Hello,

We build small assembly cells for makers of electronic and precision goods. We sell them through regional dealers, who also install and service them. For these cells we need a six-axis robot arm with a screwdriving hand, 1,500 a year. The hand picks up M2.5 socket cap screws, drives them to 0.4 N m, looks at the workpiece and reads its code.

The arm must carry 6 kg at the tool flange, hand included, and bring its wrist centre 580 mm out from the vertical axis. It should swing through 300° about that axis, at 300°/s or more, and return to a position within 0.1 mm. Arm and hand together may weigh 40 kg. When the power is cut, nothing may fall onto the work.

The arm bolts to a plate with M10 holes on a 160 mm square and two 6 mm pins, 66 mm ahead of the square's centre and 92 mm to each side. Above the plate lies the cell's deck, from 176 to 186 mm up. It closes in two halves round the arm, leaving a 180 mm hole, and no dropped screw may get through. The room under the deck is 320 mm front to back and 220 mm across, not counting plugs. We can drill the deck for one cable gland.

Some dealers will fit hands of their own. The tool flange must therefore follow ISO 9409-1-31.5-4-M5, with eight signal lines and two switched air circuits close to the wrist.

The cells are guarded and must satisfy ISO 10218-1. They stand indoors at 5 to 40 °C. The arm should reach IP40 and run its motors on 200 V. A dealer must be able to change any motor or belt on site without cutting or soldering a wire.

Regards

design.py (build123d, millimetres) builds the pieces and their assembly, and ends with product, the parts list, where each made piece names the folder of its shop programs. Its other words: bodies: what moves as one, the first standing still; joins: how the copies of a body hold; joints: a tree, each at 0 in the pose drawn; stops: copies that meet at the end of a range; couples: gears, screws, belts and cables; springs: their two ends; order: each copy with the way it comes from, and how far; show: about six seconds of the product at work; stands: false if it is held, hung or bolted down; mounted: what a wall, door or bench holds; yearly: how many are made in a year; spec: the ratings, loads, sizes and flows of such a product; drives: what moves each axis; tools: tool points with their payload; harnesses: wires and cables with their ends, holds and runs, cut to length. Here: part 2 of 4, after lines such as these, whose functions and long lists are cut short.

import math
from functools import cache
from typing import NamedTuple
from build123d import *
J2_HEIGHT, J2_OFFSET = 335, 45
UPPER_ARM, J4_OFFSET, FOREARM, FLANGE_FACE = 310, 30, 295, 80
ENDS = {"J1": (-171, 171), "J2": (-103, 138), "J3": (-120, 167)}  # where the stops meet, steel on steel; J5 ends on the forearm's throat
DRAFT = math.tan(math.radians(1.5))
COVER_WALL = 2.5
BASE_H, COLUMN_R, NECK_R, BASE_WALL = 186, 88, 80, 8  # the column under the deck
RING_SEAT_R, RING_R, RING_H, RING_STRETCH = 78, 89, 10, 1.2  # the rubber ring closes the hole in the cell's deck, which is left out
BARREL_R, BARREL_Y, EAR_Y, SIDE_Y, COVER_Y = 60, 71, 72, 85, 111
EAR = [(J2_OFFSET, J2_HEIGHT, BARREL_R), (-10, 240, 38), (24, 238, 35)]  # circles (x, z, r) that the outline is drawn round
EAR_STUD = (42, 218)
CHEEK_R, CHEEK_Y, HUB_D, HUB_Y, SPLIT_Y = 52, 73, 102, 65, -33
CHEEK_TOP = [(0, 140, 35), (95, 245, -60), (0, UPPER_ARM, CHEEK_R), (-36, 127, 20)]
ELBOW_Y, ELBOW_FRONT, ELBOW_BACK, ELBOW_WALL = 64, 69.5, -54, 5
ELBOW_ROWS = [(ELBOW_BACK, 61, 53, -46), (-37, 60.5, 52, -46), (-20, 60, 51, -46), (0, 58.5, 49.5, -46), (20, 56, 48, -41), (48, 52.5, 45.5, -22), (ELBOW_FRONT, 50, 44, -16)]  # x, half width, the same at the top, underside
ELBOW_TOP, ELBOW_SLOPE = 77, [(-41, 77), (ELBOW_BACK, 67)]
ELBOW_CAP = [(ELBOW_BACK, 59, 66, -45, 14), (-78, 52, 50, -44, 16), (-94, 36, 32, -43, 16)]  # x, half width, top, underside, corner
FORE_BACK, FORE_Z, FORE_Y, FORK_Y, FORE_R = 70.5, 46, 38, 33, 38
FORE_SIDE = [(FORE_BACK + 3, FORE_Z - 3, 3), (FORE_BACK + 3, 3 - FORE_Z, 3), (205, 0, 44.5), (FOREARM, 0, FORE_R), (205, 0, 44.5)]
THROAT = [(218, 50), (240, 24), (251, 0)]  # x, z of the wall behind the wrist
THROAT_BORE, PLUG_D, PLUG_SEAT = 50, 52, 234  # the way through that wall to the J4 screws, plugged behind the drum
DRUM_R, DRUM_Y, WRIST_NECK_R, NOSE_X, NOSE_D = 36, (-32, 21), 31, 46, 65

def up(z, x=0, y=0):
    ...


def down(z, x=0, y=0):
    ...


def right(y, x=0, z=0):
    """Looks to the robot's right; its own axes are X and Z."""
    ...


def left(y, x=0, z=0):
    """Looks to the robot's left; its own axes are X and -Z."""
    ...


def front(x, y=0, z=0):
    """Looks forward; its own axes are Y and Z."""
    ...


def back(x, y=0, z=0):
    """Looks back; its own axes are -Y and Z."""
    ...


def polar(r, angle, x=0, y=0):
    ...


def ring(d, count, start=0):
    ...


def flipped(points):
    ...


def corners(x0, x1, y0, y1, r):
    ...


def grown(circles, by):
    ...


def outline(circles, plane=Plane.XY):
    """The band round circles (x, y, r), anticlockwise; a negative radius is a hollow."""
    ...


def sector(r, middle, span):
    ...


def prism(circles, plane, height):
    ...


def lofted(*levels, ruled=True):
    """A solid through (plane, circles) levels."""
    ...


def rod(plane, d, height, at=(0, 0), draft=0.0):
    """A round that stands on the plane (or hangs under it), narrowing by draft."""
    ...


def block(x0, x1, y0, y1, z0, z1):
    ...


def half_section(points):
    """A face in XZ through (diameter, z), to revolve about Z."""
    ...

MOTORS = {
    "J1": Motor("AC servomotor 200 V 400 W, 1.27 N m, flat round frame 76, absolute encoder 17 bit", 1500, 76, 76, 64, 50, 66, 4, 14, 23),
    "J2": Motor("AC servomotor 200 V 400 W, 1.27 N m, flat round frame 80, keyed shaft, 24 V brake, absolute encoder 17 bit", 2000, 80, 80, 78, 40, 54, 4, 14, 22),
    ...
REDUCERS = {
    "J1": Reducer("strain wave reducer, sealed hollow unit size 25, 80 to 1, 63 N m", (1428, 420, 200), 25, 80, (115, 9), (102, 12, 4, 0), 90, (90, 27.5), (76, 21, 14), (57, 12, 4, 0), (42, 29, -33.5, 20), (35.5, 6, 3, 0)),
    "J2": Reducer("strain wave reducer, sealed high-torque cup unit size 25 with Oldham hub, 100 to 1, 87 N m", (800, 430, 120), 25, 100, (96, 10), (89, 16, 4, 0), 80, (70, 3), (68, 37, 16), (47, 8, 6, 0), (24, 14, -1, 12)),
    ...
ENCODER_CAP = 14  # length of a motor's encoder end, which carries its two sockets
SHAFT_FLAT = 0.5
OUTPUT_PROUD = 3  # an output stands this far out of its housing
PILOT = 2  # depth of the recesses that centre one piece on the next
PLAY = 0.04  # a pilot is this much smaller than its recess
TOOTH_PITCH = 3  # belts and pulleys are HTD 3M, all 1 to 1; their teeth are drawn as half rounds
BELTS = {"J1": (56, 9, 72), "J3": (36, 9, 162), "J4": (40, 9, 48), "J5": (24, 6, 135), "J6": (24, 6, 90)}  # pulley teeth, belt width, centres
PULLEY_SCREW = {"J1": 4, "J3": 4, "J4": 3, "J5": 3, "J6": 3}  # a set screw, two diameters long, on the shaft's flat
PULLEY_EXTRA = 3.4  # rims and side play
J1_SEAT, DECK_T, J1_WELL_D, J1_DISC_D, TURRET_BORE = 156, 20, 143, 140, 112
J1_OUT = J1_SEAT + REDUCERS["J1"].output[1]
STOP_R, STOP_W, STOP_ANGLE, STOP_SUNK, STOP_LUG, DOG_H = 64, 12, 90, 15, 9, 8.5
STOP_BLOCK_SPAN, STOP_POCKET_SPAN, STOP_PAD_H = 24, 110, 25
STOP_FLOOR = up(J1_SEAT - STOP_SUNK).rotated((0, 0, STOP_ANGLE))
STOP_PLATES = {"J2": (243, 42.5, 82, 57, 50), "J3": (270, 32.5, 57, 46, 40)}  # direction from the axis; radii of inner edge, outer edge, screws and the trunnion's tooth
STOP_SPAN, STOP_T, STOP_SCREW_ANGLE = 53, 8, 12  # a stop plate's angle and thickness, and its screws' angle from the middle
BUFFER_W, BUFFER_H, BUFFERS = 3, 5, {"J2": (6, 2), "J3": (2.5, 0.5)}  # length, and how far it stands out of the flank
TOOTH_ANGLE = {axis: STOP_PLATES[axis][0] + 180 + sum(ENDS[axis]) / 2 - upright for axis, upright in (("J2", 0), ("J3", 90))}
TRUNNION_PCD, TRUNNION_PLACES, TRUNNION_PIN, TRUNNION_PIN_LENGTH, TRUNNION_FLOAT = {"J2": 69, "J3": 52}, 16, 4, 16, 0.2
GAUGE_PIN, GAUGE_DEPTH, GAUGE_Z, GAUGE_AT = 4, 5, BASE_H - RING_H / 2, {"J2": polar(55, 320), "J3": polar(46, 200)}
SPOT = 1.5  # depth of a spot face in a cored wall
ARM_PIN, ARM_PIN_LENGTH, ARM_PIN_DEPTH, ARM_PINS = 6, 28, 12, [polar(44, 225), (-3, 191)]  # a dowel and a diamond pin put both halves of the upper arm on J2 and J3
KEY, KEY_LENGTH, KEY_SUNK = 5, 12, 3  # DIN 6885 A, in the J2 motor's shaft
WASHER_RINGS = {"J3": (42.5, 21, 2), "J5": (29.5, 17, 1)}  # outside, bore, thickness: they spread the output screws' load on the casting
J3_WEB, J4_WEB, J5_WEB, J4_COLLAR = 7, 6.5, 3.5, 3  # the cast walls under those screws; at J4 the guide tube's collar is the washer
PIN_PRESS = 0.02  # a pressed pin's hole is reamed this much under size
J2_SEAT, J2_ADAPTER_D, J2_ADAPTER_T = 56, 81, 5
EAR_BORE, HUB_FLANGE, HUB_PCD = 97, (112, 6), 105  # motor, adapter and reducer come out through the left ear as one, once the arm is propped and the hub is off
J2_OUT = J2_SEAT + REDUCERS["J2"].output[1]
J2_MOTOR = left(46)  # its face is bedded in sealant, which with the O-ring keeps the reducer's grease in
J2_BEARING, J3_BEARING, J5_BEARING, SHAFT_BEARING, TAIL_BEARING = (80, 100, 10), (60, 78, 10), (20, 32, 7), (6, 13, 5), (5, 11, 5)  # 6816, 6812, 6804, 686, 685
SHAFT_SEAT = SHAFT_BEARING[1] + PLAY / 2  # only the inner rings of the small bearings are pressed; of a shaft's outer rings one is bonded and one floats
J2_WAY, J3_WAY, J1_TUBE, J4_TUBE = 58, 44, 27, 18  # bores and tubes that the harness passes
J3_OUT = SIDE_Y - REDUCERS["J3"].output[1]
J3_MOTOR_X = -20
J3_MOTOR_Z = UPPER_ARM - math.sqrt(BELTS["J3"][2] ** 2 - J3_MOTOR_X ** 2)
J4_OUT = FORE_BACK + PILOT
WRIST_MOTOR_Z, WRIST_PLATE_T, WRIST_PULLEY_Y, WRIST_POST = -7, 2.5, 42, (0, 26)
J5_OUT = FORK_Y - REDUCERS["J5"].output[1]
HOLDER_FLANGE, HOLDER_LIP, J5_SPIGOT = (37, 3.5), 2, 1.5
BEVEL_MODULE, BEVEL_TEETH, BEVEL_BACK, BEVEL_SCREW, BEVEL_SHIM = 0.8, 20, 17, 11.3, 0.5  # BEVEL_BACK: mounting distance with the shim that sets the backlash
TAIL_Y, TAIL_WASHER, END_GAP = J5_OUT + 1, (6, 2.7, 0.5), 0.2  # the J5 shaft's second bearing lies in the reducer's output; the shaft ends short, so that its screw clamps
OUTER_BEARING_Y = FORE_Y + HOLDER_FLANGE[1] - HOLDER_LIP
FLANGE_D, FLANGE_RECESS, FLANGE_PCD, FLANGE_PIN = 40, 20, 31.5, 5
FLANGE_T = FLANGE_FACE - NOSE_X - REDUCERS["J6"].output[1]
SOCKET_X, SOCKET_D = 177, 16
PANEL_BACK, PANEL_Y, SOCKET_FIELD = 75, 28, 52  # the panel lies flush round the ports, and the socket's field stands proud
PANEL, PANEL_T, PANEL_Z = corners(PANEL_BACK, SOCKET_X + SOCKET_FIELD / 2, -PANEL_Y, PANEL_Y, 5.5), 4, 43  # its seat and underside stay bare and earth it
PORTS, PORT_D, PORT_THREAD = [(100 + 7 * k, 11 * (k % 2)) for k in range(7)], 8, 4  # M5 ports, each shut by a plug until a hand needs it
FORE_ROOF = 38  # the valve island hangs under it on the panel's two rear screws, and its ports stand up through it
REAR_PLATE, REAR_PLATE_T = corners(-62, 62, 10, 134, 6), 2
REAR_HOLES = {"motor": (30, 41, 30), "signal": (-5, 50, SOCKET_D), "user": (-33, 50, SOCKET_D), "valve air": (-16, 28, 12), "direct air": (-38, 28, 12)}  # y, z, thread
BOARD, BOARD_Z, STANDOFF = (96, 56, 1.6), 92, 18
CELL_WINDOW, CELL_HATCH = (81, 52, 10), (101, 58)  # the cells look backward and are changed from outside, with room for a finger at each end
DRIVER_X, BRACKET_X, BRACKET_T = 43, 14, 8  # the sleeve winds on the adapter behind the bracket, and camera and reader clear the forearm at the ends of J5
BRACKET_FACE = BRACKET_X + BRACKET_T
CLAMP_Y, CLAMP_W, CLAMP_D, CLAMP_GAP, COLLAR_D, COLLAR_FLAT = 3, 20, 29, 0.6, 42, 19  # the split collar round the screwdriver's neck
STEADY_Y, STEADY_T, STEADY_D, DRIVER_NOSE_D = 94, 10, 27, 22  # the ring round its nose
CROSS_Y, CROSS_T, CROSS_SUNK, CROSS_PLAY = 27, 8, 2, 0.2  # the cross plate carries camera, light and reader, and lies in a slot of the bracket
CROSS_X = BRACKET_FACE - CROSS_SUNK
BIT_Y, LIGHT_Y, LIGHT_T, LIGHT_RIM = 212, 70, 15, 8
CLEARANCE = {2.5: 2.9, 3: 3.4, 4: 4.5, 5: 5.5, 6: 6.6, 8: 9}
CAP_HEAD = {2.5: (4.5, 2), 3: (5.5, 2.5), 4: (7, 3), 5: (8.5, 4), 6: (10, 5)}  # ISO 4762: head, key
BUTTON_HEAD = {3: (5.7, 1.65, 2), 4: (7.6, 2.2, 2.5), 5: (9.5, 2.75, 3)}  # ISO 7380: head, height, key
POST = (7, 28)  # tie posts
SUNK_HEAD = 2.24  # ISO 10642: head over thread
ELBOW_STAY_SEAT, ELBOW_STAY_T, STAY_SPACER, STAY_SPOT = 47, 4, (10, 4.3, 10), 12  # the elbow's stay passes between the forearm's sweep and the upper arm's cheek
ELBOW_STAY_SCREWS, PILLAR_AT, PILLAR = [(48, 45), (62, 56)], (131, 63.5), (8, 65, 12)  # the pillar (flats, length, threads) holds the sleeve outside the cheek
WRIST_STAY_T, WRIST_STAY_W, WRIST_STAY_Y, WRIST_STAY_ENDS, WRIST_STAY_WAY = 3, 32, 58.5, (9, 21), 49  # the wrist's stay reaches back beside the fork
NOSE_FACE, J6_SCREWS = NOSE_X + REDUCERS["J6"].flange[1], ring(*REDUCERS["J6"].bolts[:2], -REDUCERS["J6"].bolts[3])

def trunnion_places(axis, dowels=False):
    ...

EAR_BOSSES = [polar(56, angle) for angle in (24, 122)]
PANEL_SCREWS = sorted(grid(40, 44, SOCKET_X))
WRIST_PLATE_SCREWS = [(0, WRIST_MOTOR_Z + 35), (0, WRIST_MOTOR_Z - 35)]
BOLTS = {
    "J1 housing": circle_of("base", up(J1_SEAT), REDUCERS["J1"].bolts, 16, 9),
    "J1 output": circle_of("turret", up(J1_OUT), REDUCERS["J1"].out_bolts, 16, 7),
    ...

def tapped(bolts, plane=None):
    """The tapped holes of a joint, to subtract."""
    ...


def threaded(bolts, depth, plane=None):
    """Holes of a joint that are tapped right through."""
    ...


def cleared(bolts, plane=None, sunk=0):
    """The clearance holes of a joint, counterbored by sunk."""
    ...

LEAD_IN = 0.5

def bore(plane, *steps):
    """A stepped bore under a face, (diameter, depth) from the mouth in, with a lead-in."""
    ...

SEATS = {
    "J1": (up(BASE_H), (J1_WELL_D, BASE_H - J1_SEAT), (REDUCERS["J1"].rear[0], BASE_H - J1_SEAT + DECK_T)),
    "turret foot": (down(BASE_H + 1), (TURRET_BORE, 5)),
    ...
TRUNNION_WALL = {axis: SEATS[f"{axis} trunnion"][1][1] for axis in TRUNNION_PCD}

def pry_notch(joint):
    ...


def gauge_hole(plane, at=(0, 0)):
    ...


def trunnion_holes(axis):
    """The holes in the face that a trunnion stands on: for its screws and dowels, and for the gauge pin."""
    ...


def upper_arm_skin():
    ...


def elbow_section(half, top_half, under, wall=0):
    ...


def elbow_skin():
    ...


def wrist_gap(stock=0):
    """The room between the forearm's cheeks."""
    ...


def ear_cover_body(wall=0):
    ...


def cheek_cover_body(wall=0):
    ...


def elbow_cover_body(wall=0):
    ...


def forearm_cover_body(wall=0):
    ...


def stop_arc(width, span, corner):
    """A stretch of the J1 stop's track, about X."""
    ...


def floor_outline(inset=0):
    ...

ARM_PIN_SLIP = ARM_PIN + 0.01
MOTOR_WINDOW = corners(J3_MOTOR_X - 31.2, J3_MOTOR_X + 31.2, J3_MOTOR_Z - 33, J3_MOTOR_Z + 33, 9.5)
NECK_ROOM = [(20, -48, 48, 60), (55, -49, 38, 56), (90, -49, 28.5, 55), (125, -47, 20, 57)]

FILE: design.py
@cache
def upper_arm_room():
    with BuildPart() as room:
        add(lofted(*[(up(z), corners(x0, x1, -y, y, 23)) for z, x0, x1, y in NECK_ROOM], ruled=False))
        add(rod(left(BARREL_Y - SEATS["J2"][2][1]), 2 * BARREL_R, 40), mode=Mode.SUBTRACT)  # the ring that carries the J2 drive
        add(rod(left(TRUNNION_WALL["J2"] - BARREL_Y), 2 * BARREL_R - 11, 2 * BARREL_Y - SEATS["J2"][2][1] - TRUNNION_WALL["J2"]))
        add(prism(MOTOR_WINDOW, right(SIDE_Y + 5), 2 * SIDE_Y + 10))
        for x, z in [*BOLTS["support barrel"].points, ARM_PINS[0]]:
            add(prism([(x, z, 6), (x * 1.3, z * 1.3, 9)], right(SPLIT_Y + ARM_PIN_DEPTH + 1.5), 60), mode=Mode.SUBTRACT)
        for x, z in BOLTS["support neck"].points[:2]:
            add(prism([(x, z, 8), (x * 1.3, z, 9)], right(SPLIT_Y + 18), 60), mode=Mode.SUBTRACT)
    return room.part


@cache
def upper_arm_shell():
    return upper_arm_skin() - upper_arm_room()


def make_upper_arm():
    with BuildPart() as arm:
        add(upper_arm_shell())
        split(bisect_by=left(SPLIT_Y))
        for seat in ("J2", "J3"):
            add(bore(*SEATS[seat]), mode=Mode.SUBTRACT)
        add(threaded(BOLTS["J3 housing"], 12) + threaded(BOLTS["J2 housing"], 16), mode=Mode.SUBTRACT)
        add(pry_notch("left cheek cover"), mode=Mode.SUBTRACT)
        for joint in ("J3 plate", "left cheek cover", "support barrel", "support neck", "arm clamp"):
            add(tapped(BOLTS[joint]), mode=Mode.SUBTRACT)
        with Locations(right(SPLIT_Y)), Locations(*ARM_PINS):
            Hole((ARM_PIN - PIN_PRESS) / 2, ARM_PIN_DEPTH + 2)
            Hole(ARM_PIN / 2 - 0.1, ARM_PIN_DEPTH + 3)
    return arm.part


def make_support_arm():
    with BuildPart() as arm:
        add(upper_arm_shell())
        split(bisect_by=right(SPLIT_Y))
        for seat in ("J2 trunnion", "J3 bearing"):
            add(bore(*SEATS[seat]), mode=Mode.SUBTRACT)
        for joint in ("support barrel", "support neck"):
            add(cleared(BOLTS[joint], sunk=40), mode=Mode.SUBTRACT)
        add(trunnion_holes("J2") + [rod(SEATS["J3 bearing"][0], GAUGE_PIN, HUB_Y - SIDE_Y, GAUGE_AT["J3"]), pry_notch("right cheek cover")], mode=Mode.SUBTRACT)
        for joint in ("right cheek cover", "cheek clip", "J3 stop", "arm earth"):
            add(tapped(BOLTS[joint]), mode=Mode.SUBTRACT)
        with Locations(left(SPLIT_Y)), Locations(*flipped(ARM_PINS)):
            Hole(ARM_PIN_SLIP / 2)
    return arm.part


J3_SPOT, POST_SPOT, EARTH_SPOT, EYE_BOSS = J3_WAY - 1, 24, 12, (18, 13.5)  # spot faces of the washer ring, the motor plate and the earth terminal; the eyebolt's boss
J4_WALL = SEATS["J4"][2][1] - SEATS["J4"][1][1]


@cache
def elbow_room():
    wall_x, plate = ELBOW_FRONT - SEATS["J4"][2][1], BOLTS["J4 plate"]
    (x0, z0), (x1, z1) = ELBOW_SLOPE
    with BuildPart() as room:
        add(lofted(*[(front(x - 5 * (x == ELBOW_BACK)), elbow_section(*row, ELBOW_WALL)) for x, *row in ELBOW_ROWS], ruled=False))
        add(rod(right(46), HUB_D - 2 * ELBOW_WALL, 92))
        split(bisect_by=back(wall_x))
        with BuildSketch(right(0)):  # under the sloping back
            Polygon((x0 + 8, z0), (x1 - 8, z0), (x1 - 8, z1 - 6), (x1, z1 - 6), align=None)
        extrude(amount=ELBOW_Y, both=True, mode=Mode.SUBTRACT)
        add(rod(left(J3_OUT - J3_WEB - SPOT), 80, 30), mode=Mode.SUBTRACT)
        add(rod(BOLTS["top plug"].plane, EYE_BOSS[0], -EYE_BOSS[1]), mode=Mode.SUBTRACT)
        add(rod(right(TRUNNION_WALL["J3"] - ELBOW_Y), 70, 10), mode=Mode.SUBTRACT)
        add(rod(left(TRUNNION_WALL["J3"] - ELBOW_Y), 60, 10))
        for y, z in plate.points:  # posts of the motor plate
            add(prism([(y, z, 5.3), (y * 1.2, z - 24, 7)], plate.plane.offset(-45), 45 + SPOT), mode=Mode.SUBTRACT)
        for y, z in BOLTS["elbow cover"].points:
            add(prism([(y, z, 5), (y * 1.2, z * 1.2, 8)], back(ELBOW_BACK + 13), 20), mode=Mode.SUBTRACT)
        (y, z), = BOLTS["elbow post"].points
        add(prism([(y, z, 5), (y + 14, z, 7)], BOLTS["elbow post"].plane, -14), mode=Mode.SUBTRACT)
        (y, z), = BOLTS["elbow earth"].points
        add(prism([(y, z, 5), (y, ELBOW_TOP, 5.5)], BOLTS["elbow earth"].plane.offset(SPOT), -14 - SPOT), mode=Mode.SUBTRACT)
    return room.part


def make_elbow_housing():
    with BuildPart() as elbow:
        add(elbow_skin())
        add(elbow_room(), mode=Mode.SUBTRACT)
        for seat in ("J3 output", "J3 trunnion", "J4"):
            add(bore(*SEATS[seat]), mode=Mode.SUBTRACT)
        add(cleared(BOLTS["J3 output"]) + [rod(right(J3_OUT - J3_WEB), J3_SPOT, SPOT)], mode=Mode.SUBTRACT)
        add([rod(BOLTS["J4 plate"].plane, POST_SPOT, SPOT, at) for at in BOLTS["J4 plate"].points], mode=Mode.SUBTRACT)
        add([pry_notch("elbow cover"), *[rod(BOLTS["elbow stay"].plane, STAY_SPOT, STAY_SPACER[2], at) for at in BOLTS["elbow stay"].points]], mode=Mode.SUBTRACT)
        add(rod(BOLTS["elbow earth"].plane, EARTH_SPOT, SPOT, *BOLTS["elbow earth"].points), mode=Mode.SUBTRACT)
        add(trunnion_holes("J3") + threaded(BOLTS["J4 housing"], J4_WALL) + threaded(BOLTS["top plug"], EYE_BOSS[1]), mode=Mode.SUBTRACT)
        for joint in ("J4 plate", "elbow cover", "user plugs", "elbow post", "elbow earth", "elbow stay"):
            add(tapped(BOLTS[joint]), mode=Mode.SUBTRACT)
    return elbow.part


FORE_WALL, FORE_WINDOW = 9, corners(87, 229, -30, 29, 7)
PANEL_WINDOW, PORT_HOLE = 26, PORT_D + 0.5


@cache
def forearm_room():
    x = J4_OUT + J4_WEB + SPOT
    with BuildPart() as room:
        add(prism([(x + 6, FORE_ROOF - 6, 6), (x + 6, -34, 6), (216, -30, 8), (230, -16, 8), (230, 14, 8), (214, FORE_ROOF - 8, 8)], right(FORE_Y - FORE_WALL), 2 * (FORE_Y - FORE_WALL)))
        add(prism(FORE_WINDOW, right(FORE_Y + 5), 2 * FORE_Y + 10))
    return room.part


def make_forearm():
    with BuildPart() as forearm:
        add(prism(FORE_SIDE, right(FORE_Y), 2 * FORE_Y))
        add(wrist_gap(), mode=Mode.SUBTRACT)
        add(forearm_room(), mode=Mode.SUBTRACT)
        add(prism(grown(PANEL, 0.3), up(PANEL_Z), PANEL_T), mode=Mode.SUBTRACT)
        add([rod(up(FORE_ROOF), d, FORE_Z - FORE_ROOF, at) for d, at in [(PANEL_WINDOW, (SOCKET_X, 0))] + [(PORT_HOLE, at) for at in PORTS]], mode=Mode.SUBTRACT)
        for seat in ("J4 output", "J5 holder", "J6 holder"):
            add(bore(*SEATS[seat]), mode=Mode.SUBTRACT)
        add(cleared(BOLTS["J4 output"]) + cleared(BOLTS["J5 housing"]) + cleared(BOLTS["island"]) + threaded(BOLTS["panel"], PANEL_Z - FORE_ROOF), mode=Mode.SUBTRACT)
        add(threaded(BOLTS["forearm earth"], FORE_WALL) + [pry_notch("left forearm cover"), pry_notch("right forearm cover")], mode=Mode.SUBTRACT)
        add([rod(front(J4_OUT + J4_WEB), THROAT_BORE, FOREARM), rod(front(PLUG_SEAT), PLUG_D, FORE_R)], mode=Mode.SUBTRACT)
        for joint in ("J5 holder", "J6 holder", "J5 plate", "J6 plate", "left forearm cover", "right forearm cover"):
            add(tapped(BOLTS[joint]), mode=Mode.SUBTRACT)
    return forearm.part


TAIL_WAY = 9  # round the J5 shaft's end screw


def make_wrist_housing():
    with BuildPart() as wrist:
        with BuildSketch(left(DRUM_Y[0])):
            Circle(DRUM_R)
        extrude(amount=DRUM_Y[1] - DRUM_Y[0])
        with BuildSketch(front(0)):
            Circle(WRIST_NECK_R)
        extrude(amount=NOSE_X)
        with BuildSketch(left(DRUM_Y[1])):  # room for the J5 reducer
            Circle(DRUM_R + 1)
        extrude(amount=WRIST_NECK_R, mode=Mode.SUBTRACT)
        for seat in ("J5 output", "J5 bearing", "J6"):
            add(bore(*SEATS[seat]), mode=Mode.SUBTRACT)
        add(cleared(BOLTS["J5 output"]) + [rod(right(J5_OUT), TAIL_WAY, J5_WEB)], mode=Mode.SUBTRACT)
        add(tapped(BOLTS["J6 housing"]) + tapped(BOLTS["wrist stay"]) + threaded(BOLTS["grease plug"], DRUM_R), mode=Mode.SUBTRACT)
    return wrist.part


# ---------------------------------------------------------------- moulded covers
def outward(rim, at):
    """The way from a screw to the nearest place on the rim."""
    near = Vertex(*at, 0).closest_points(rim)[1]
    return math.degrees(math.atan2(near.Y - at[1], near.X - at[0]))


def screw_wells(bolts, rim, wall=0):
    """Notches in a cover's rim that its screws sit in; with wall, the bosses round them."""
    r, wells = CAP_HEAD[bolts.m][0] / 2 + 0.3 + wall, []
    for at in bolts.points:
        circles = [(*at, r), (*polar(12, outward(outline(rim), at), *at), r + 1)]
        low = -1 if wall else bolts.grip
        wells.append(lofted(*[(bolts.plane.offset(h), grown(circles, (h - bolts.grip) * DRAFT)) for h in (low, 45)]))
        if not wall:
            wells.append(rod(bolts.plane.offset(bolts.grip), CLEARANCE[bolts.m] + 0.2, -bolts.grip, at, DRAFT / 2))
    return wells


def ear_stud(wall=0):
    with BuildPart() as stud:
        add(rod(right(-SIDE_Y, *EAR_STUD), 13 - 2 * wall, 11 - wall, draft=2 * DRAFT))
        fillet(stud.edges().sort_by(Axis.Y)[0], 1.5)
    return stud.part


@cache
def cover_forms(kind):
    """A cover's outer body with its screw wells, and the room in it with its bosses."""
    _, y, z1, z0, r = ELBOW_CAP[0]
    body, bolts, rim = {"ear": (ear_cover_body, "right ear cover", EAR),
                        "cheek": (cheek_cover_body, "right cheek cover", CHEEK_TOP),
                        "elbow": (elbow_cover_body, "elbow cover", corners(-y, y, z0, z1, r)),
                        "forearm": (forearm_cover_body, "right forearm cover", FORE_SIDE)}[kind]
    outer, room = body(), body(COVER_WALL)
    if kind == "ear":
        outer, room = outer + ear_stud(), room + ear_stud(COVER_WALL)
    for joint in [joint for joint in BOLTS if joint.startswith(bolts)]:
        outer, room = outer - screw_wells(BOLTS[joint], rim), room - screw_wells(BOLTS[joint], rim, 1.6)
    return outer, room


def cover(kind, mirrored=False):
    outer, room = cover_forms(kind)
    with BuildPart() as shell:
        add(outer)
        add(room, mode=Mode.SUBTRACT)
        if mirrored:
            mirror(about=Plane.XZ, mode=Mode.REPLACE)
    return shell.part


def make_right_shoulder_cover():
    return cover("ear")


def make_left_shoulder_cover():
    return cover("ear", mirrored=True)


def make_right_arm_cover():
    return cover("cheek")


def make_left_arm_cover():
    return cover("cheek", mirrored=True)


def make_elbow_cover():
    return cover("elbow")


def make_forearm_cover():
    return cover("forearm")


def throat_plug_body(wall=0):
    """Its face carries the throat's curve on, and its flared rim is squeezed in the bore."""
    height = THROAT[-1][0] - PLUG_SEAT
    return rod(front(PLUG_SEAT), PLUG_D + 2 * (height * DRAFT - wall), height + 1, draft=DRAFT) - Pos(-wall, 0) * wrist_gap()


def make_throat_plug():
    with BuildPart() as plug:
        add(throat_plug_body())
        add(throat_plug_body(COVER_WALL), mode=Mode.SUBTRACT)
    return plug.part


def eased(points, size=LEAD_IN):
    """A turned outline (diameter, z), anticlockwise, with its outside corners chamfered."""
    out = []
    for before, corner, after in zip(points[-1:] + points, points, points[1:] + points[:1]):
        a, b = [Vector((p[0] - corner[0]) / 2, p[1] - corner[1]) for p in (before, after)]
        if corner[0] and b.cross(a).Z > 0 and abs(a.dot(b)) < 1e-6 and min(a.length, b.length) > 2 * size:
            out += [(corner[0] + 2 * size * v.X / v.length, corner[1] + size * v.Y / v.length) for v in (a, b)]
        else:
            out.append(corner)
    return out


def stepped(outside, inside=None, size=LEAD_IN):
    """A turned outline from its steps: z, diameter, z, diameter ... z, from the lower end up."""
    def corners_of(steps):
        return [(d, z) for k, d in enumerate(steps[1::2]) for z in (steps[2 * k], steps[2 * k + 2])]
    return eased(corners_of(outside) + corners_of(inside or (outside[0], 0, outside[-1]))[::-1], size)


def pitch_d(axis):
    return BELTS[axis][0] * TOOTH_PITCH / math.pi


def pulley_width(axis):
    return BELTS[axis][1] + PULLEY_EXTRA


def trunnion_outline(axis, bearing, way, length):
    """The bearing's inner ring slides on it and stays clear of its lip: the reducer alone locates the joint."""
    return stepped((0, bearing[0] - PLAY / 2, length + 0.5, 2 * STOP_PLATES[axis][-1], length + STOP_T), (0, way, length + STOP_T))


def holder_outline(end):
    top = FORE_Y + HOLDER_FLANGE[1]
    return stepped((end, J5_BEARING[0] - PLAY / 2, FORE_Y, HOLDER_FLANGE[0], top), (end, SHAFT_SEAT, OUTER_BEARING_Y, 11, top), 0.3)


def shaft_outline(*z, tail=()):
    return stepped((*tail, z[0], SHAFT_D, z[1], 8, z[2], SHAFT_D, z[3]), size=0.3)


BELT_LAND, BELT_BACK, BELT_TOOTH, GROOVE_D, GROOVE_SUNK = 0.38, 0.8, 2, 2.2, 0.2
TUBE_FIT, HUB_FOOT, SHAFT_D, J2_SPIGOT = 0.06, SIDE_Y - J2_OUT, SHAFT_BEARING[0] + 0.005, J2_SEAT - J2_ADAPTER_T - J2_MOTOR.origin.Y
DISC_TOP, DISC_WEB, DOG_TIP = BASE_H + 1 - J1_OUT, BOLTS["J1 output"].grip, -PILOT - DOG_H
J5_HUB = [FORK_Y - REDUCERS["J5"].hub[3] + END_GAP, FORK_Y - REDUCERS["J5"].hub[2]]
J6_HUB = [NOSE_X + z for z in REDUCERS["J6"].hub[2:]]
J6_BEARING_X = NOSE_X - REDUCERS["J6"].rear[1] - SHAFT_BEARING[2] - 0.5
SHAFT_END, BEVEL_TOE = WRIST_PULLEY_Y + pulley_width("J5"), 6
OUTLINES = {
    "J1 disc": stepped((DOG_TIP, J1_DISC_D, DISC_TOP, TURRET_BORE - 2 * PLAY, DISC_TOP + 4),
                       (DOG_TIP, J1_DISC_D - 2 * STOP_W, -PILOT, REDUCERS["J1"].output[0], 0, J1_TUBE, DISC_WEB, 72, DISC_TOP + 4)),
    "J1 guide tube": stepped((-69, J1_TUBE - TUBE_FIT, DISC_WEB, J1_TUBE + 20, DISC_WEB + 2), (-69, J1_TUBE - 3, DISC_WEB + 2)),
    "J4 guide tube": stepped((-72, J4_TUBE - PLAY, J4_WEB, THROAT_BORE - 1, J4_WEB + J4_COLLAR), (-72, J4_TUBE - 2, J4_WEB + J4_COLLAR), 0.3),
    "J2 adapter": stepped((0, J2_ADAPTER_D - PLAY, J2_SPIGOT, REDUCERS["J2"].flange[0], J2_SPIGOT + J2_ADAPTER_T),
                          (0, MOTORS["J2"].pilot, BOLTS["J2 motor"].grip, REDUCERS["J2"].rear[0], J2_SPIGOT + J2_ADAPTER_T)),
    "J2 hub": stepped((HUB_FOOT - 2 * PILOT, EAR_BORE - PLAY / 2, HUB_FOOT, HUB_FLANGE[0], HUB_FOOT + HUB_FLANGE[1], EAR_BORE - 1, 4, 80, 8),
                      (HUB_FOOT - 2 * PILOT, REDUCERS["J2"].body + 2, -PILOT, REDUCERS["J2"].output[0] - PLAY / 2, 0, 25, 8)),
    "J2 trunnion": trunnion_outline("J2", J2_BEARING, J2_WAY, SIDE_Y - BARREL_Y),
    "J3 trunnion": trunnion_outline("J3", J3_BEARING, J3_WAY, SIDE_Y - ELBOW_Y),
    "J5 holder": holder_outline(FORK_Y - J5_SPIGOT),
    "J6 holder": holder_outline(BEVEL_BACK),
    "J5 shaft": shaft_outline(*J5_HUB, OUTER_BEARING_Y - SHAFT_BEARING[2], SHAFT_END, tail=(TAIL_Y + END_GAP, TAIL_BEARING[0] - 0.01)),
    "J6 cross shaft": shaft_outline(BEVEL_TOE, BEVEL_BACK + SHAFT_BEARING[2], OUTER_BEARING_Y - SHAFT_BEARING[2], SHAFT_END),
    "J6 shaft": shaft_outline(BEVEL_TOE, BEVEL_BACK + SHAFT_BEARING[2], J6_BEARING_X, J6_HUB[1]),
    "Tool flange": stepped((-PILOT, 48, 3, FLANGE_D - PLAY / 2, FLANGE_T), (-PILOT, REDUCERS["J6"].output[0], 0, 5, BOLTS["J6 output"].grip, FLANGE_RECESS, FLANGE_T), 0.3),
    "Hand adapter": stepped((-9, 50, BRACKET_X), (-9, FLANGE_D + PLAY / 2, 0, FLANGE_RECESS, BRACKET_X)),
}
FLATS = {"J5 shaft": [J5_HUB, (WRIST_PULLEY_Y, SHAFT_END)], "J6 cross shaft": [(BEVEL_TOE, 15), (WRIST_PULLEY_Y, SHAFT_END)], "J6 shaft": [(BEVEL_TOE, 15), J6_HUB]}
SHAFT_ENDS = {"J5 shaft": BOLTS["J5 end"]._replace(plane=down(TAIL_Y + END_GAP)), "J6 shaft": BOLTS["J6 end"]._replace(plane=up(J6_HUB[1]))}  # these screws clamp the wave generators
O_RING, O_GROOVE = (76, 2), (2.8, 1.5)


def turn(name):
    revolve(half_section(OUTLINES[name]), Axis.Z)


def pulley_grooves(axis):
    return ring(pitch_d(axis) - 2 * BELT_LAND - 2 * GROOVE_SUNK, BELTS[axis][0])


def dog_wedge():
    """What is left of the disc's skirt: at J1's ends its flanks lie flat on the lug."""
    slope = 180 - ENDS["J1"][1]
    tip = STOP_LUG / 2 / math.sin(math.radians(slope))
    return Face(Wire.make_polygon([(tip, 0), polar(60, -slope, tip), polar(60, slope, tip)])).rotate(Axis.Z, STOP_ANGLE + 180)


DISC_GAUGE = front(J1_DISC_D / 2, 0, GAUGE_Z - J1_OUT)


def make_j1_disc():
    with BuildPart() as disc:
        turn("J1 disc")
        with BuildSketch(up(DOG_TIP)):
            Circle(J1_WELL_D / 2)
            add(dog_wedge(), mode=Mode.SUBTRACT)
        extrude(amount=DOG_H, mode=Mode.SUBTRACT)
        add(cleared(BOLTS["J1 output"], up(0)) + cleared(BOLTS["turret"], down(DISC_TOP), 6), mode=Mode.SUBTRACT)
        add(threaded(BOLTS["J1 tube"], DISC_WEB, up(DISC_WEB)) + gauge_hole(DISC_GAUGE), mode=Mode.SUBTRACT)
    return disc.part


STOP_H = J1_OUT - PILOT - 0.5 - STOP_FLOOR.origin.Z


def make_stop_block():
    with BuildPart() as stop:
        extrude(stop_arc(STOP_W, STOP_BLOCK_SPAN, 1), STOP_H, dir=(0, 0, 1))
        with BuildSketch(up(STOP_H, STOP_R)):
            Rectangle(2 * STOP_W, STOP_R)
            Rectangle(2 * STOP_W, STOP_LUG, mode=Mode.SUBTRACT)
        extrude(amount=STOP_PAD_H - STOP_H, mode=Mode.SUBTRACT)
    return stop.part


def make_stop_pad():
    """It is narrower than its pocket, to bulge, and is glued at its two ends only."""
    with BuildPart() as pad:
        with BuildSketch():
            add(stop_arc(STOP_W - 1, STOP_POCKET_SPAN, 4))
            add(sector(2 * STOP_R, 90, 180 - STOP_BLOCK_SPAN), mode=Mode.INTERSECT)
        extrude(amount=STOP_PAD_H)
    return pad.part


def make_j1_guide_tube():
    with BuildPart() as tube:
        turn("J1 guide tube")
        add(cleared(BOLTS["J1 tube"], up(DISC_WEB)), mode=Mode.SUBTRACT)
    return tube.part


def make_j4_guide_tube():
    with BuildPart() as tube:
        turn("J4 guide tube")
        add(cleared(BOLTS["J4 output"], up(0)), mode=Mode.SUBTRACT)
    return tube.part


def make_j2_adapter():
    with BuildPart() as adapter:
        turn("J2 adapter")
        with BuildSketch(up(J2_SPIGOT + J2_ADAPTER_T)):
            Circle((sum(O_RING) + O_GROOVE[0]) / 2)
            Circle((sum(O_RING) - O_GROOVE[0]) / 2, mode=Mode.SUBTRACT)
        extrude(amount=-O_GROOVE[1], mode=Mode.SUBTRACT)
        add(cleared(BOLTS["J2 motor"], up(0)) + cleared(BOLTS["J2 housing"], up(J2_SPIGOT)), mode=Mode.SUBTRACT)
    return adapter.part


HUB_NOTCH = 14  # round the cover's bosses


def make_j2_hub():
    with BuildPart() as hub:
        turn("J2 hub")
        add(cleared(BOLTS["J2 output"], up(0)) + cleared(BOLTS["J2 hub"], up(HUB_FOOT)), mode=Mode.SUBTRACT)
        add([rod(up(HUB_FOOT), HUB_NOTCH, HUB_FLANGE[1], at) for at in flipped(EAR_BOSSES)], mode=Mode.SUBTRACT)
    return hub.part

def trunnion_lip(axis, corner=2.2):
    """A trunnion's lip with the tooth that meets the stop plate at both ends of the axis."""
    (low, high), (_, inner, *_, r) = ENDS[axis], STOP_PLATES[axis]
    lip = (Face(Wire.make_circle(inner - 1.5)) + sector(r + 1, TOOTH_ANGLE[axis], 360 - STOP_SPAN - (high - low))).face()
    flanks = lip.edges().filter_by(GeomType.LINE)
    return lip.fillet_2d(corner, [min(flank.vertices(), key=lambda v: Vector(v).length) for flank in flanks])


def trunnion(axis):
    name = f"{axis} trunnion"
    with BuildPart() as journal:
        turn(name)
        with BuildSketch(up(max(z for _, z in OUTLINES[name]))):
            Circle(BARREL_R)
            add(trunnion_lip(axis), mode=Mode.SUBTRACT)
        extrude(amount=-STOP_T, mode=Mode.SUBTRACT)
        add(cleared(BOLTS[name], up(0), STOP_T), mode=Mode.SUBTRACT)
        with Locations(*trunnion_places(axis, dowels=True)):
            Hole((TRUNNION_PIN + TRUNNION_FLOAT) / 2)
    return journal.part


def make_j2_trunnion():
    return trunnion("J2")


def make_j3_trunnion():
    return trunnion("J3")


def holder(name):
    with BuildPart() as cap:
        turn(name)
        with Locations(up(FORE_Y + HOLDER_FLANGE[1])), Locations(*BOLTS[name].points):
            CounterSinkHole(CLEARANCE[3] / 2, 3 * SUNK_HEAD / 2, HOLDER_FLANGE[1], 90)
    return cap.part


def make_j5_holder():
    return holder("J5 holder")


def make_j6_holder():
    return holder("J6 holder")


def flat(d, z0, z1):
    return block(d / 2 - SHAFT_FLAT, d, -d, d, z0, z1)


def shaft(name):
    with BuildPart() as spindle:
        turn(name)
        add([flat(SHAFT_BEARING[0], *span) for span in FLATS[name]], mode=Mode.SUBTRACT)
        if name in SHAFT_ENDS:
            add(tapped(SHAFT_ENDS[name]), mode=Mode.SUBTRACT)
    return spindle.part


def make_j5_shaft():
    return shaft("J5 shaft")


def make_j6_cross_shaft():
    return shaft("J6 cross shaft")


def make_j6_shaft():
    return shaft("J6 shaft")


PIN_AT, PIN_DEPTH, PIN_LENGTH, PIN_SLIP = (0, FLANGE_PCD / 2), 7, 28, FLANGE_PIN + 0.03
PIN_SHANK = PIN_LENGTH - PIN_DEPTH + 1  # the rim centres the hand, and the pin's diamond head only clocks it


def make_tool_flange():
    with BuildPart() as flange:
        turn("Tool flange")
        add(cleared(BOLTS["J6 output"], up(0)) + tapped(BOLTS["bracket"], up(FLANGE_T)), mode=Mode.SUBTRACT)
        with Locations(up(FLANGE_T, *PIN_AT)):
            Hole(FLANGE_PIN / 2, PIN_DEPTH)
            Hole(FLANGE_PIN / 2 - 0.1, PIN_DEPTH + 1)
    return flange.part


def make_hand_adapter():
    with BuildPart() as adapter:
        turn("Hand adapter")
        add(cleared(BOLTS["bracket"], up(0)), mode=Mode.SUBTRACT)
        with Locations(PIN_AT):
            Hole((FLANGE_PIN - PIN_PRESS) / 2)
    return adapter.part


def make_deck_ring():
    with BuildPart() as trim:
        with BuildSketch(Plane.XZ) as section:
            with Locations((RING_SEAT_R - RING_STRETCH, 0)):
                Rectangle(RING_R - RING_SEAT_R + RING_STRETCH, RING_H, align=Align.MIN)
            fillet(section.vertices().group_by(Axis.X)[-1], 4.5)
        revolve(axis=Axis.Z)
    return trim.part


SLIDE = 3  # a motor slides this far to tighten its belt
J3_BELT_ANGLE = math.degrees(math.atan2(J3_MOTOR_Z - UPPER_ARM, -J3_MOTOR_X))
PLATE_POST = BOLTS["forearm post"]._replace(plane=up(WRIST_PLATE_T), points=flipped([WRIST_POST]))


def motor_plate(motor, bolts, rim, angle):
    with BuildPart() as plate:
        with BuildSketch():
            add(Face(outline(rim)))
            Circle(motor.pilot / 2 + 0.1, mode=Mode.SUBTRACT)
            with PolarLocations(motor.pcd / 2, 4, 45):
                Circle(CLEARANCE[motor.thread] / 2, mode=Mode.SUBTRACT)
            with Locations(*bolts.points):
                SlotCenterToCenter(SLIDE, CLEARANCE[bolts.m], angle, mode=Mode.SUBTRACT)
        extrude(amount=bolts.grip)
    return plate.part


def make_j1_motor_plate():
    return motor_plate(MOTORS["J1"], BOLTS["J1 plate"], corners(-32, 32, -52, 52, 8), 0)


def make_j3_motor_plate():
    ahead, *upper = BOLTS["J3 plate"].points
    return motor_plate(MOTORS["J3"], BOLTS["J3 plate"], [(*ahead, 6.5), (24, 24, 6), (-24, 24, 6), (-24, -24, 6), *[(*at, 7) for at in upper[::-1]]], J3_BELT_ANGLE)


def make_j4_motor_plate():
    one, other = BOLTS["J4 plate"].points
    return motor_plate(MOTORS["J4"], BOLTS["J4 plate"], [(*one, 6.5), (16, 16, 5), (-16, 16, 5), (*other, 6.5), (-16, -16, 4.5), (16, -16, 4.5)], 90)


def make_wrist_motor_plate():
    upper, lower = WRIST_PLATE_SCREWS
    with BuildPart() as plate:
        add(motor_plate(MOTORS["Wrist"], BOLTS["J5 plate"], [(16, 16, 4.5), (*upper, 5), (-16, 16, 4.5), (-16, -16, 4.5), (*lower, 5), (16, -16, 4.5)], 0))
        add(threaded(PLATE_POST, WRIST_PLATE_T), mode=Mode.SUBTRACT)
    return plate.part


def buffer_places(axis):
    """The floors of the notches in a stop plate's flanks; Y looks out of the notch."""
    (angle, *_, tooth), (length, proud) = STOP_PLATES[axis], BUFFERS[axis]
    return [Rot(0, 0, angle + side * STOP_SPAN / 2) * Pos(tooth + 1 - BUFFER_W / 2, side * (proud - length), STOP_T / 2) * Rot(0, 0, 90 - side * 90) for side in (1, -1)]


def make_buffer(axis, height=BUFFER_H):
    """It is lower than the plate, and so has room to spread in its notch."""
    with BuildPart() as buffer:
        Box(BUFFER_W, BUFFERS[axis][0], height, align=(Align.CENTER, Align.MIN, Align.CENTER))
    return buffer.part


def stop_plate(axis):
    """It lies over the bearing's outer ring, and carries the harness over the trunnion's lip."""
    (angle, inner, outer, *_), bolts = STOP_PLATES[axis], BOLTS[f"{axis} stop"]
    with BuildPart() as plate:
        with BuildSketch() as shape:
            add(sector(outer, angle, STOP_SPAN))
            Circle(inner, mode=Mode.SUBTRACT)
            fillet(shape.vertices(), 0.5)
        extrude(amount=STOP_T)
        add([place * make_buffer(axis, STOP_T) for place in buffer_places(axis)], mode=Mode.SUBTRACT)
        with Locations(up(STOP_T)), Locations(*bolts.points):
            CounterSinkHole(CLEARANCE[bolts.m] / 2, bolts.m * SUNK_HEAD / 2, STOP_T, 90)
        if axis == "J2":
            add(cleared(BOLTS["ear clip"], up(0, -J2_OFFSET, -J2_HEIGHT)), mode=Mode.SUBTRACT)
    return plate.part


def make_j2_stop_plate():
    return stop_plate("J2")


def make_j3_stop_plate():
    return stop_plate("J3")


def washer_ring(axis):
    outside, inside, thickness = WASHER_RINGS[axis]
    with BuildPart() as washer:
        with BuildSketch():
            Circle(outside / 2)
            Circle(inside / 2, mode=Mode.SUBTRACT)
        extrude(amount=thickness)
        add(cleared(BOLTS[f"{axis} output"], up(0)), mode=Mode.SUBTRACT)
    return washer.part


def make_j3_washer_ring():
    return washer_ring("J3")


def make_j5_washer_ring():
    return washer_ring("J5")


def make_floor_cover():
    with BuildPart() as floor:
        with BuildSketch():
            add(Face(outline(floor_outline(0.5))))
            with Locations(*BOLTS["floor"].points):
                Circle(CLEARANCE[4] / 2, mode=Mode.SUBTRACT)
        extrude(amount=BOLTS["floor"].grip)
    return floor.part


STANDOFF_D = 4.2


def make_connector_plate():
    with BuildPart() as plate:
        with BuildSketch():
            add(Face(outline(REAR_PLATE)))
            with Locations(*BOLTS["rear plate"].points):
                Circle(CLEARANCE[4] / 2, mode=Mode.SUBTRACT)
            with Locations((0, BOARD_Z)), Locations(*BOLTS["board"].points, *BOLTS["hatch"].points):
                Circle(STANDOFF_D / 2, mode=Mode.SUBTRACT)
            with Locations((0, BOARD_Z)):
                RectangleRounded(*CELL_WINDOW, mode=Mode.SUBTRACT)
            with Locations(*BOLTS["earth"].points):
                Circle(BOLTS["earth"].m / 2, mode=Mode.SUBTRACT)
            for y, z, d in REAR_HOLES.values():
                with Locations((y, z)):
                    Circle(d / 2 + 0.15, mode=Mode.SUBTRACT)
        extrude(amount=REAR_PLATE_T)
    return plate.part


def make_cell_hatch():
    with BuildPart() as hatch:
        with BuildSketch():
            RectangleRounded(*CELL_HATCH, 3)
            with Locations(*BOLTS["hatch"].points):
                Circle(CLEARANCE[3] / 2, mode=Mode.SUBTRACT)
        extrude(amount=BOLTS["hatch"].grip - REAR_PLATE_T)
    return hatch.part


def make_zero_plate():
    with BuildPart() as plate:
        with BuildSketch():
            RectangleRounded(18, 34, 2)
            with Locations(*BOLTS["zero pad"].points):
                Circle(CLEARANCE[3] / 2, mode=Mode.SUBTRACT)
        extrude(amount=BOLTS["zero pad"].grip)
    return plate.part


CELL_PITCH, CELL_PINS, CELL_PEGS = 17.7, 52, [(-23.25, -6), (23.25, 6)]  # three AA holders on the underside


def make_battery_board():
    with BuildPart() as board:
        with BuildSketch():
            Rectangle(*BOARD[:2])
            with Locations(*BOLTS["board"].points):
                Circle(1.6, mode=Mode.SUBTRACT)
            with GridLocations(0, CELL_PITCH, 1, 3), Locations(*CELL_PEGS):
                Circle(1.3, mode=Mode.SUBTRACT)
        extrude(amount=BOARD[2])
    return board.part


# ---------------------------------------------------------------- port panel and the hand's pieces
BRACKET = [(0, 0, 25), (88, 0, 25)]
CROSS_PLATE = [(CROSS_Y + 6, 28, 6), (CROSS_Y + 6, -28, 6), (37, -71, 4), (60, -71, 4), (LIGHT_Y - 6, -28, 6), (LIGHT_Y - 2, 90, 2), (36, 76, 4)]
CROSS_SLOT = corners(CROSS_Y - CROSS_PLAY, LIGHT_Y + CROSS_PLAY, -40, 40, 10)
SADDLE_H, SADDLE_FOOT, STEADY_BORE = DRIVER_X - BRACKET_FACE, 32, DRIVER_NOSE_D + 0.2


def seen_from(plane, joint):
    """A joint's screws in the coordinates of the piece that lies on that plane."""
    return BOLTS[joint]._replace(plane=Plane(plane.location.inverse() * BOLTS[joint].plane.location))


BRACKET_PLANE, CROSS_PLANE, STEADY_PLANE = front(BRACKET_X), front(CROSS_X), left(STEADY_Y, DRIVER_X)


def make_port_panel():
    with BuildPart() as panel:
        extrude(Face(outline(PANEL)), PANEL_T)
        add(block(PANEL_BACK, SOCKET_X - SOCKET_FIELD / 2, -PANEL_Y, PANEL_Y, FORE_Z - PANEL_Z, PANEL_T), mode=Mode.SUBTRACT)
        with Locations(*PANEL_SCREWS):
            Hole(CLEARANCE[4] / 2)
        with Locations(*PORTS):
            Hole(PORT_HOLE / 2)
        with Locations((SOCKET_X, 0)):
            Hole(SOCKET_D / 2 + 0.125)
    return panel.part


def make_tool_bracket():
    with BuildPart() as bracket:
        extrude(Face(outline(BRACKET)), BRACKET_T)
        add(prism(CROSS_SLOT, up(BRACKET_T), -CROSS_SUNK), mode=Mode.SUBTRACT)
        for joint in ("bracket", "steady"):
            add(cleared(seen_from(BRACKET_PLANE, joint), sunk=BRACKET_T), mode=Mode.SUBTRACT)
        for joint in ("saddle", "cross plate"):
            add(threaded(seen_from(BRACKET_PLANE, joint), BRACKET_T), mode=Mode.SUBTRACT)
        with Locations(PIN_AT):
            Hole(PIN_SLIP / 2)
    return bracket.part


def make_cross_plate():
    with BuildPart() as plate:
        extrude(Face(outline(CROSS_PLATE)), CROSS_T)
        for joint in ("cross plate", "camera", "reader"):
            add(cleared(seen_from(CROSS_PLANE, joint), sunk=CROSS_T), mode=Mode.SUBTRACT)
        add(tapped(seen_from(CROSS_PLANE, "light")) + threaded(seen_from(CROSS_PLANE, "hand clamp"), CROSS_T), mode=Mode.SUBTRACT)
    return plate.part


def make_nose_steady():
    with BuildPart() as steady:
        extrude(Face(outline([(0, 0, STEADY_D / 2), *corners(-SADDLE_H, 0, -STEADY_D / 2, STEADY_D / 2, 1)[1:3]])), STEADY_T)
        add([bore(down(0), (STEADY_BORE, STEADY_T)), *tapped(seen_from(STEADY_PLANE, "steady"))], mode=Mode.SUBTRACT)
    return steady.part


def half_clamp(height, foot=0):
    with BuildSketch(front(-CLAMP_W / 2)) as section:
        if foot:
            add(Face(outline([(0, 0, COLLAR_D / 2), *corners(-foot / 2, foot / 2, 0, height, 1)[:2]])))
        else:
            Circle(COLLAR_D / 2)
        with Locations((0, CLAMP_GAP / 2)):
            Rectangle(2 * COLLAR_D, height - CLAMP_GAP / 2, align=(Align.CENTER, Align.MIN), mode=Mode.INTERSECT)
        Circle(CLAMP_D / 2, mode=Mode.SUBTRACT)
    extrude(section.sketch, CLAMP_W)


def make_clamp_saddle():
    with BuildPart() as saddle:
        half_clamp(SADDLE_H, SADDLE_FOOT)
        add(cleared(BOLTS["saddle"], down(SADDLE_H), SADDLE_H) + tapped(BOLTS["clamp"], down(CLAMP_GAP / 2)), mode=Mode.SUBTRACT)
    return saddle.part


def make_clamp_cap():
    with BuildPart() as cap:
        half_clamp(COLLAR_FLAT)
        add(cleared(BOLTS["clamp"], up(-CLAMP_GAP / 2), COLLAR_FLAT), mode=Mode.SUBTRACT)
    return cap.part


# ---------------------------------------------------------------- the sleeve's stays
ELBOW_STAY = [(*ELBOW_STAY_SCREWS[0], 7), (72, PILLAR_AT[1] - 13, -6), (*PILLAR_AT, 7), (ELBOW_STAY_SCREWS[0][0], PILLAR_AT[1], 7)]
STAY_CORNER = 2


def make_elbow_stay():
    """Its outer face lies on z = 0."""
    with BuildPart() as stay:
        extrude(Face(outline(ELBOW_STAY)), ELBOW_STAY_T)
        with Locations(*ELBOW_STAY_SCREWS):
            Hole(CLEARANCE[4] / 2)
        with Locations(up(ELBOW_STAY_T, *PILLAR_AT)):
            CounterSinkHole(CLEARANCE[5] / 2, 5 * SUNK_HEAD / 2, counter_sink_angle=90)
    return stay.part


def make_wrist_stay():
    (x, y), t = WRIST_STAY_ENDS, WRIST_STAY_T
    with BuildPart() as stay:
        with BuildSketch() as section:
            Polygon((NOSE_FACE, y), (NOSE_FACE + t, y), (NOSE_FACE + t, WRIST_STAY_Y + t), (x, WRIST_STAY_Y + t), (x, WRIST_STAY_Y), (NOSE_FACE, WRIST_STAY_Y), align=None)
            for out in (0, t):
                fillet(section.vertices().sort_by_distance((NOSE_FACE + out, WRIST_STAY_Y + out))[0], t + out)
        extrude(amount=WRIST_STAY_W / 2, both=True)
        fillet(stay.edges().filter_by(Axis.Y).group_by(Axis.X)[0] + stay.edges().filter_by(Axis.X).group_by(Axis.Y)[0], STAY_CORNER)
        add([rod(front(NOSE_FACE), WRIST_STAY_WAY, t), *cleared(BOLTS["wrist stay"]), *threaded(BOLTS["wrist clamp"], t)], mode=Mode.SUBTRACT)
    return stay.part


def make_pillar():
    flats, length, threads = PILLAR
    with BuildPart() as pillar:
        add(hexagon(flats, 0, length))
        with Locations(down(0), up(length)):
            Hole(BOLTS["pillar"].m / 2, threads)
    return pillar.part


# ---------------------------------------------------------------- bought drive units
RUN = 0.1  # play in a unit's own bearings
MOTOR_PILOT, CAP_W = 2.5, 60
POWER_SOCKET, ENCODER_SOCKET = (-8, 13.3, 7.3, 6), (7.5, 14.2, 5.4, 4.5)  # place, width, height, depth: Micro-Fit 2x4 and JST PHD 2x6


def socket_face(motor):
    """The face of a motor's encoder cap that its two sockets open in: the back of J2's and J3's, the side of the others."""
    return down(-motor.length) if motor in (MOTORS["J2"], MOTORS["J3"]) else left(min(motor.frame, CAP_W) / 2, 0, ENCODER_CAP / 2 - motor.length)


def make_motor(kind):
    m = MOTORS[kind]
    cap = min(m.frame, CAP_W)
    with BuildPart() as case:
        with BuildSketch():
            Circle(m.corner / 2)
            if m.frame < m.corner:
                Rectangle(m.frame, m.frame, mode=Mode.INTERSECT)
        extrude(amount=ENCODER_CAP - m.length)
        with BuildSketch(up(-m.length)):
            RectangleRounded(cap, cap, cap / 2 - 14)
        extrude(amount=ENCODER_CAP)
        revolve(half_section(stepped((-1, m.pilot - PLAY, MOTOR_PILOT))), Axis.Z)
        add([rod(up(-10), m.frame / 2 + 1, ENCODER_CAP + 20 - m.length), rod(up(MOTOR_PILOT), m.shaft + RUN, ENCODER_CAP - m.length)], mode=Mode.SUBTRACT)
        with PolarLocations(m.pcd / 2, 4, 45):
            Hole(m.thread / 2, 10)
        for x, width, height, depth in (POWER_SOCKET, ENCODER_SOCKET):
            with Locations(socket_face(m)), Locations((x, 0)):
                Box(width, height, 2 * depth, mode=Mode.SUBTRACT)
    return case.part


KEY_SEAT = front(MOTORS["J2"].shaft / 2 - KEY_SUNK, 0, MOTORS["J2"].reach - 1 - KEY_LENGTH / 2)


def make_key():
    with BuildPart() as key:
        with BuildSketch():
            SlotOverall(KEY_LENGTH, KEY, rotation=90)
        extrude(amount=KEY)
    return key.part


def make_rotor(kind):
    m = MOTORS[kind]
    with BuildPart() as rotor:
        revolve(half_section(stepped((ENCODER_CAP + 3 - m.length, m.shaft, ENCODER_CAP + 10 + RUN - m.length, m.frame / 2, -10 - RUN, m.shaft, m.reach))), Axis.Z)
        add(KEY_SEAT * make_key() if kind == "J2" else flat(m.shaft, 3, m.reach), mode=Mode.SUBTRACT)
        if kind == "J2":
            add(tapped(BOLTS["J2 end"], up(m.reach)), mode=Mode.SUBTRACT)
    return rotor.part


def gearing(r):
    """A reducer's cup diameter, floor, top and roller race."""
    top = r.output[1] - OUTPUT_PROUD if r.body else r.flange[1]
    race = (top + r.output[1] - r.output[2]) / 2
    return r.size * 2.54, 2 - r.rear[1], top, [(r.output[0] - PLAY + 2 * out, race + dz) for out, dz in ((0, -1.5), (1.5, 0), (0, 1.5))]


def make_reducer_housing(axis):
    r = REDUCERS[axis]
    cup, floor, top, race = gearing(r)
    under, way = r.output[1] - r.output[2] - 0.3, race[0][0] + RUN
    with BuildPart() as housing:
        rear, body = (-r.rear[1], r.rear[0] - PLAY) * bool(r.rear[0]), (r.body - PLAY, top) * bool(r.body)
        revolve(half_section(stepped((*rear, 0, *r.flange, *body))), Axis.Z)
        revolve(half_section([(0, floor), (cup + 0.3, floor), (cup + 0.3, under), (way, under), *[(d + RUN, z) for d, z in race], (way, top), (0, top)]), Axis.Z, mode=Mode.SUBTRACT)
        Hole((r.hub[0] + RUN) / 2)
        with Locations(*BOLTS[f"{axis} housing"].points):
            if axis == "J5":
                Hole(r.bolts[2] / 2, BOLTS["J5 housing"].depth)
            else:
                Hole(CLEARANCE[r.bolts[2]] / 2)
        if axis == "J5":
            Hole(J5_BEARING[0] / 2, J5_SPIGOT + 0.2)
        if axis == "J6":
            add(cleared(BOLTS["J6 housing"]._replace(points=J6_SCREWS), up(0), 6), mode=Mode.SUBTRACT)
    return housing.part


def make_reducer_output(axis):
    r = REDUCERS[axis]
    cup, floor, _, race = gearing(r)
    d, face, under, bolts = race[0][0], r.output[1], r.output[1] - r.output[2], BOLTS[f"{axis} output"]
    with BuildPart() as output:
        revolve(half_section([(0, under), (cup - 2, under), (cup - 2, floor + 0.5), (cup, floor + 0.5), (cup, under), (d, under), *race, (d, face - LEAD_IN), (d - 2 * LEAD_IN, face), (0, face)]), Axis.Z)
        if r.hub[3] > under:
            Hole((r.hub[0] + RUN) / 2, r.hub[3] + 2)
        if axis == "J5":
            Hole((TAIL_BEARING[1] + 0.01) / 2)
        if f"{axis} access" in BOLTS:
            Hole(BOLTS[f"{axis} access"].m / 2)
        add(threaded(bolts, bolts.depth, up(face)), mode=Mode.SUBTRACT)
    return output.part


def make_wave_generator(axis):
    r = REDUCERS[axis]
    cup, floor, *_ = gearing(r)
    d, way, z0, z1 = r.hub
    with BuildPart() as generator:
        add([rod(up(z0), d - PLAY * bool(way), z1 - z0), rod(up(floor + RUN), cup - 2 - RUN, r.size / 2 if r.in_bolts else r.output[1] - r.output[2] - floor - 2 * RUN)])
        if r.in_bolts:
            Hole(way / 2)
            add(threaded(BOLTS[f"{axis} pulley"], 8, down(z0)), mode=Mode.SUBTRACT)
        elif way:
            seat = rod(up(z0), way + 0.015, z1 - z0)
            add(seat + block(0, way / 2 - KEY_SUNK + KEY + 0.3, -KEY / 2, KEY / 2, z0, z1) if axis == "J2" else seat - flat(way, z0, z1), mode=Mode.SUBTRACT)
            if axis == "J5":  # its nose bears on the tail bearing's inner ring
                nose = FORK_Y - TAIL_Y - TAIL_BEARING[2]
                revolve(half_section(stepped((z1, d - 2, nose - 0.5, 6.8, nose), (z1, TAIL_BEARING[0] + RUN, nose), 0.1)), Axis.Z)
            else:
                add(cleared(BOLTS[f"{axis} end"], up(z1), 10), mode=Mode.SUBTRACT)
        else:
            add(flat(d, z0, -r.rear[1] - 1), mode=Mode.SUBTRACT)
    return generator.part


def motor_of(axis):
    return axis if axis in MOTORS else "Wrist"


def make_pulley(axis):
    width, d = pulley_width(axis), pitch_d(axis)
    with BuildPart() as pulley:
        with BuildSketch():
            Circle(d / 2 - BELT_LAND)
            with Locations(*pulley_grooves(axis)):
                Circle(GROOVE_D / 2, mode=Mode.SUBTRACT)
        extrude(amount=width)
        add([rod(up(0), d + 3, 1), rod(up(width), d + 3, -1)])
        Hole(MOTORS[motor_of(axis)].shaft / 2 + 0.01)
        add(rod(front(0, 0, width / 2), PULLEY_SCREW[axis], d), mode=Mode.SUBTRACT)
    return pulley.part


def make_ring_pulley(axis):
    (hub, way, *_), width = REDUCERS[axis].hub, pulley_width(axis)
    with BuildPart() as pulley:
        revolve(half_section(stepped((0, pitch_d(axis) - 2 * BELT_LAND, width), (0, way, width - PILOT, hub, width), 0.3)), Axis.Z)
        with Locations(*pulley_grooves(axis)):
            Hole(GROOVE_D / 2)
        with Locations(*BOLTS[f"{axis} pulley"].points):
            Hole(CLEARANCE[3] / 2)
    return pulley.part


def make_belt(axis):
    teeth, width, centres = BELTS[axis]
    land = pitch_d(axis) / 2 - BELT_LAND
    wrapped = [polar(land, side * 90 + 360 * k / teeth, centres * (side < 0)) for side in (1, -1) for k in range(teeth // 2 + 1)]
    with BuildPart() as belt:
        with BuildSketch(up(PULLEY_EXTRA / 2)):
            with Locations((centres / 2, 0)):
                SlotCenterToCenter(centres, pitch_d(axis) + 2 * BELT_BACK)
                SlotCenterToCenter(centres, 2 * land, mode=Mode.SUBTRACT)
            with Locations(*wrapped, *[(x, y) for x in range(TOOTH_PITCH, centres, TOOTH_PITCH) for y in (land, -land)]):
                Circle(BELT_TOOTH / 2)
        extrude(amount=width)
    return belt.part


def make_mitre_gear():
    r, toe = BEVEL_MODULE * BEVEL_TEETH / 2, 0.72
    heel = Plane((r, 0, r), x_dir=(0, 1, 0), z_dir=(-1, 0, -1))
    tip, root = heel.from_local_coords((0, BEVEL_MODULE)), heel.from_local_coords((0, -2 * BEVEL_MODULE))
    flank = [(0.45, -1), (0.5, -0.5), (0.69, 0), (1.1, 0.8), (1.35, 1.2)]
    gap = [heel.from_local_coords(p) for p in flank + [(-t, h) for t, h in flank[::-1]]]
    with BuildPart() as gear:
        revolve(half_section([(0, toe * root.Z), *[(2 * f * p.X, f * p.Z) for f, p in ((toe, root), (toe, tip), (1, tip), (1, root))], (12, root.Z), (12, 13.5), (8, 13.5), (8, BEVEL_BACK - BEVEL_SHIM), (0, BEVEL_BACK - BEVEL_SHIM)]), Axis.Z)
        with PolarLocations(0, BEVEL_TEETH):
            add(Solid.make_loft([Wire.make_polygon([p * f for p in gap]) for f in (toe - 0.05, 1.05)]), mode=Mode.SUBTRACT)
        Hole(SHAFT_BEARING[0] / 2 + 0.01)
        add(rod(front(0, 0, BEVEL_SCREW), 3, 7), mode=Mode.SUBTRACT)
    return gear.part


def make_ring(bearing, outer):
    """A ring of a ball bearing; the outer one takes in the balls and shields."""
    d, outside, width = bearing
    race = d + 0.32 * (outside - d)
    balls = [(race + RUN * outer + out * (outside - d), width * z) for out, z in ((0.04, 0.25), (0.04, 0.75), (-0.12, 0.5))]
    with BuildPart() as one:
        revolve(half_section(stepped((0, outside, width), (0, race + RUN, width), 0.2) if outer else stepped((0, race, width), (0, d, width), 0.2)), Axis.Z)
        revolve(half_section(balls), Axis.Z, mode=Mode.ADD if outer else Mode.SUBTRACT)
    return one.part


def make_o_ring():
    with BuildPart() as seal:
        Torus(sum(O_RING) / 2, O_RING[1] / 2)
    return seal.part


# ---------------------------------------------------------------- fasteners and fittings
def hexagon(across, z0, z1):
    return Solid.extrude(Face(Wire.make_polygon([(*p, z0) for p in ring(across / math.cos(math.pi / 6), 6)])), (0, 0, z1 - z0))


@cache
def make_screw(kind, m, length):
    with BuildPart() as screw:
        revolve(half_section([(0, -length), (0.78 * m, -length), (m, 0.11 * m - length), (m, 0), (0, 0)]), Axis.Z)
        if kind == "Cap":
            revolve(half_section(stepped((0, CAP_HEAD[m][0], m), size=0.2)), Axis.Z)
            add(hexagon(CAP_HEAD[m][1], 0.45 * m, m), mode=Mode.SUBTRACT)
        elif kind == "Button":
            d, height, key = BUTTON_HEAD[m]
            with BuildSketch(Plane.XZ):
                with BuildLine():
                    Polyline((0.21 * d, height), (0, height), (0, 0), (d / 2, 0), (d / 2, 0.15 * height))
                    RadiusArc((d / 2, 0.15 * height), (0.21 * d, height), -0.6 * d)
                make_face()
            revolve(axis=Axis.Z)
            add(hexagon(key, 0.35 * height, height), mode=Mode.SUBTRACT)
        elif kind == "Sunk":
            revolve(half_section([(0, -SUNK_HEAD * m / 2), (SUNK_HEAD * m, 0), (0, 0)]), Axis.Z)
            add(hexagon(2 * m / 3, -0.42 * m, 0), mode=Mode.SUBTRACT)
        elif kind == "Set":
            add(hexagon(m / 2, -m / 2, 0), mode=Mode.SUBTRACT)
        else:
            add([rod(up(0), POST[0], POST[1] - 3), hexagon(10, POST[1] - 3, POST[1])])
    return screw.part


def make_nut(d, across, height):
    with BuildPart() as nut:
        add(hexagon(across, 0, height))
        Hole(d / 2)
    return nut.part


def make_washer(outside, inside, thickness):
    with BuildPart() as washer:
        add(rod(up(0), outside, thickness))
        Hole(inside / 2)
    return washer.part


def make_dowel(d, length):
    with BuildPart() as dowel:
        revolve(half_section(stepped((0, d, length))), Axis.Z)
    return dowel.part


LAND_PLAY = 0.03  # a diamond pin's lands are ground to e7
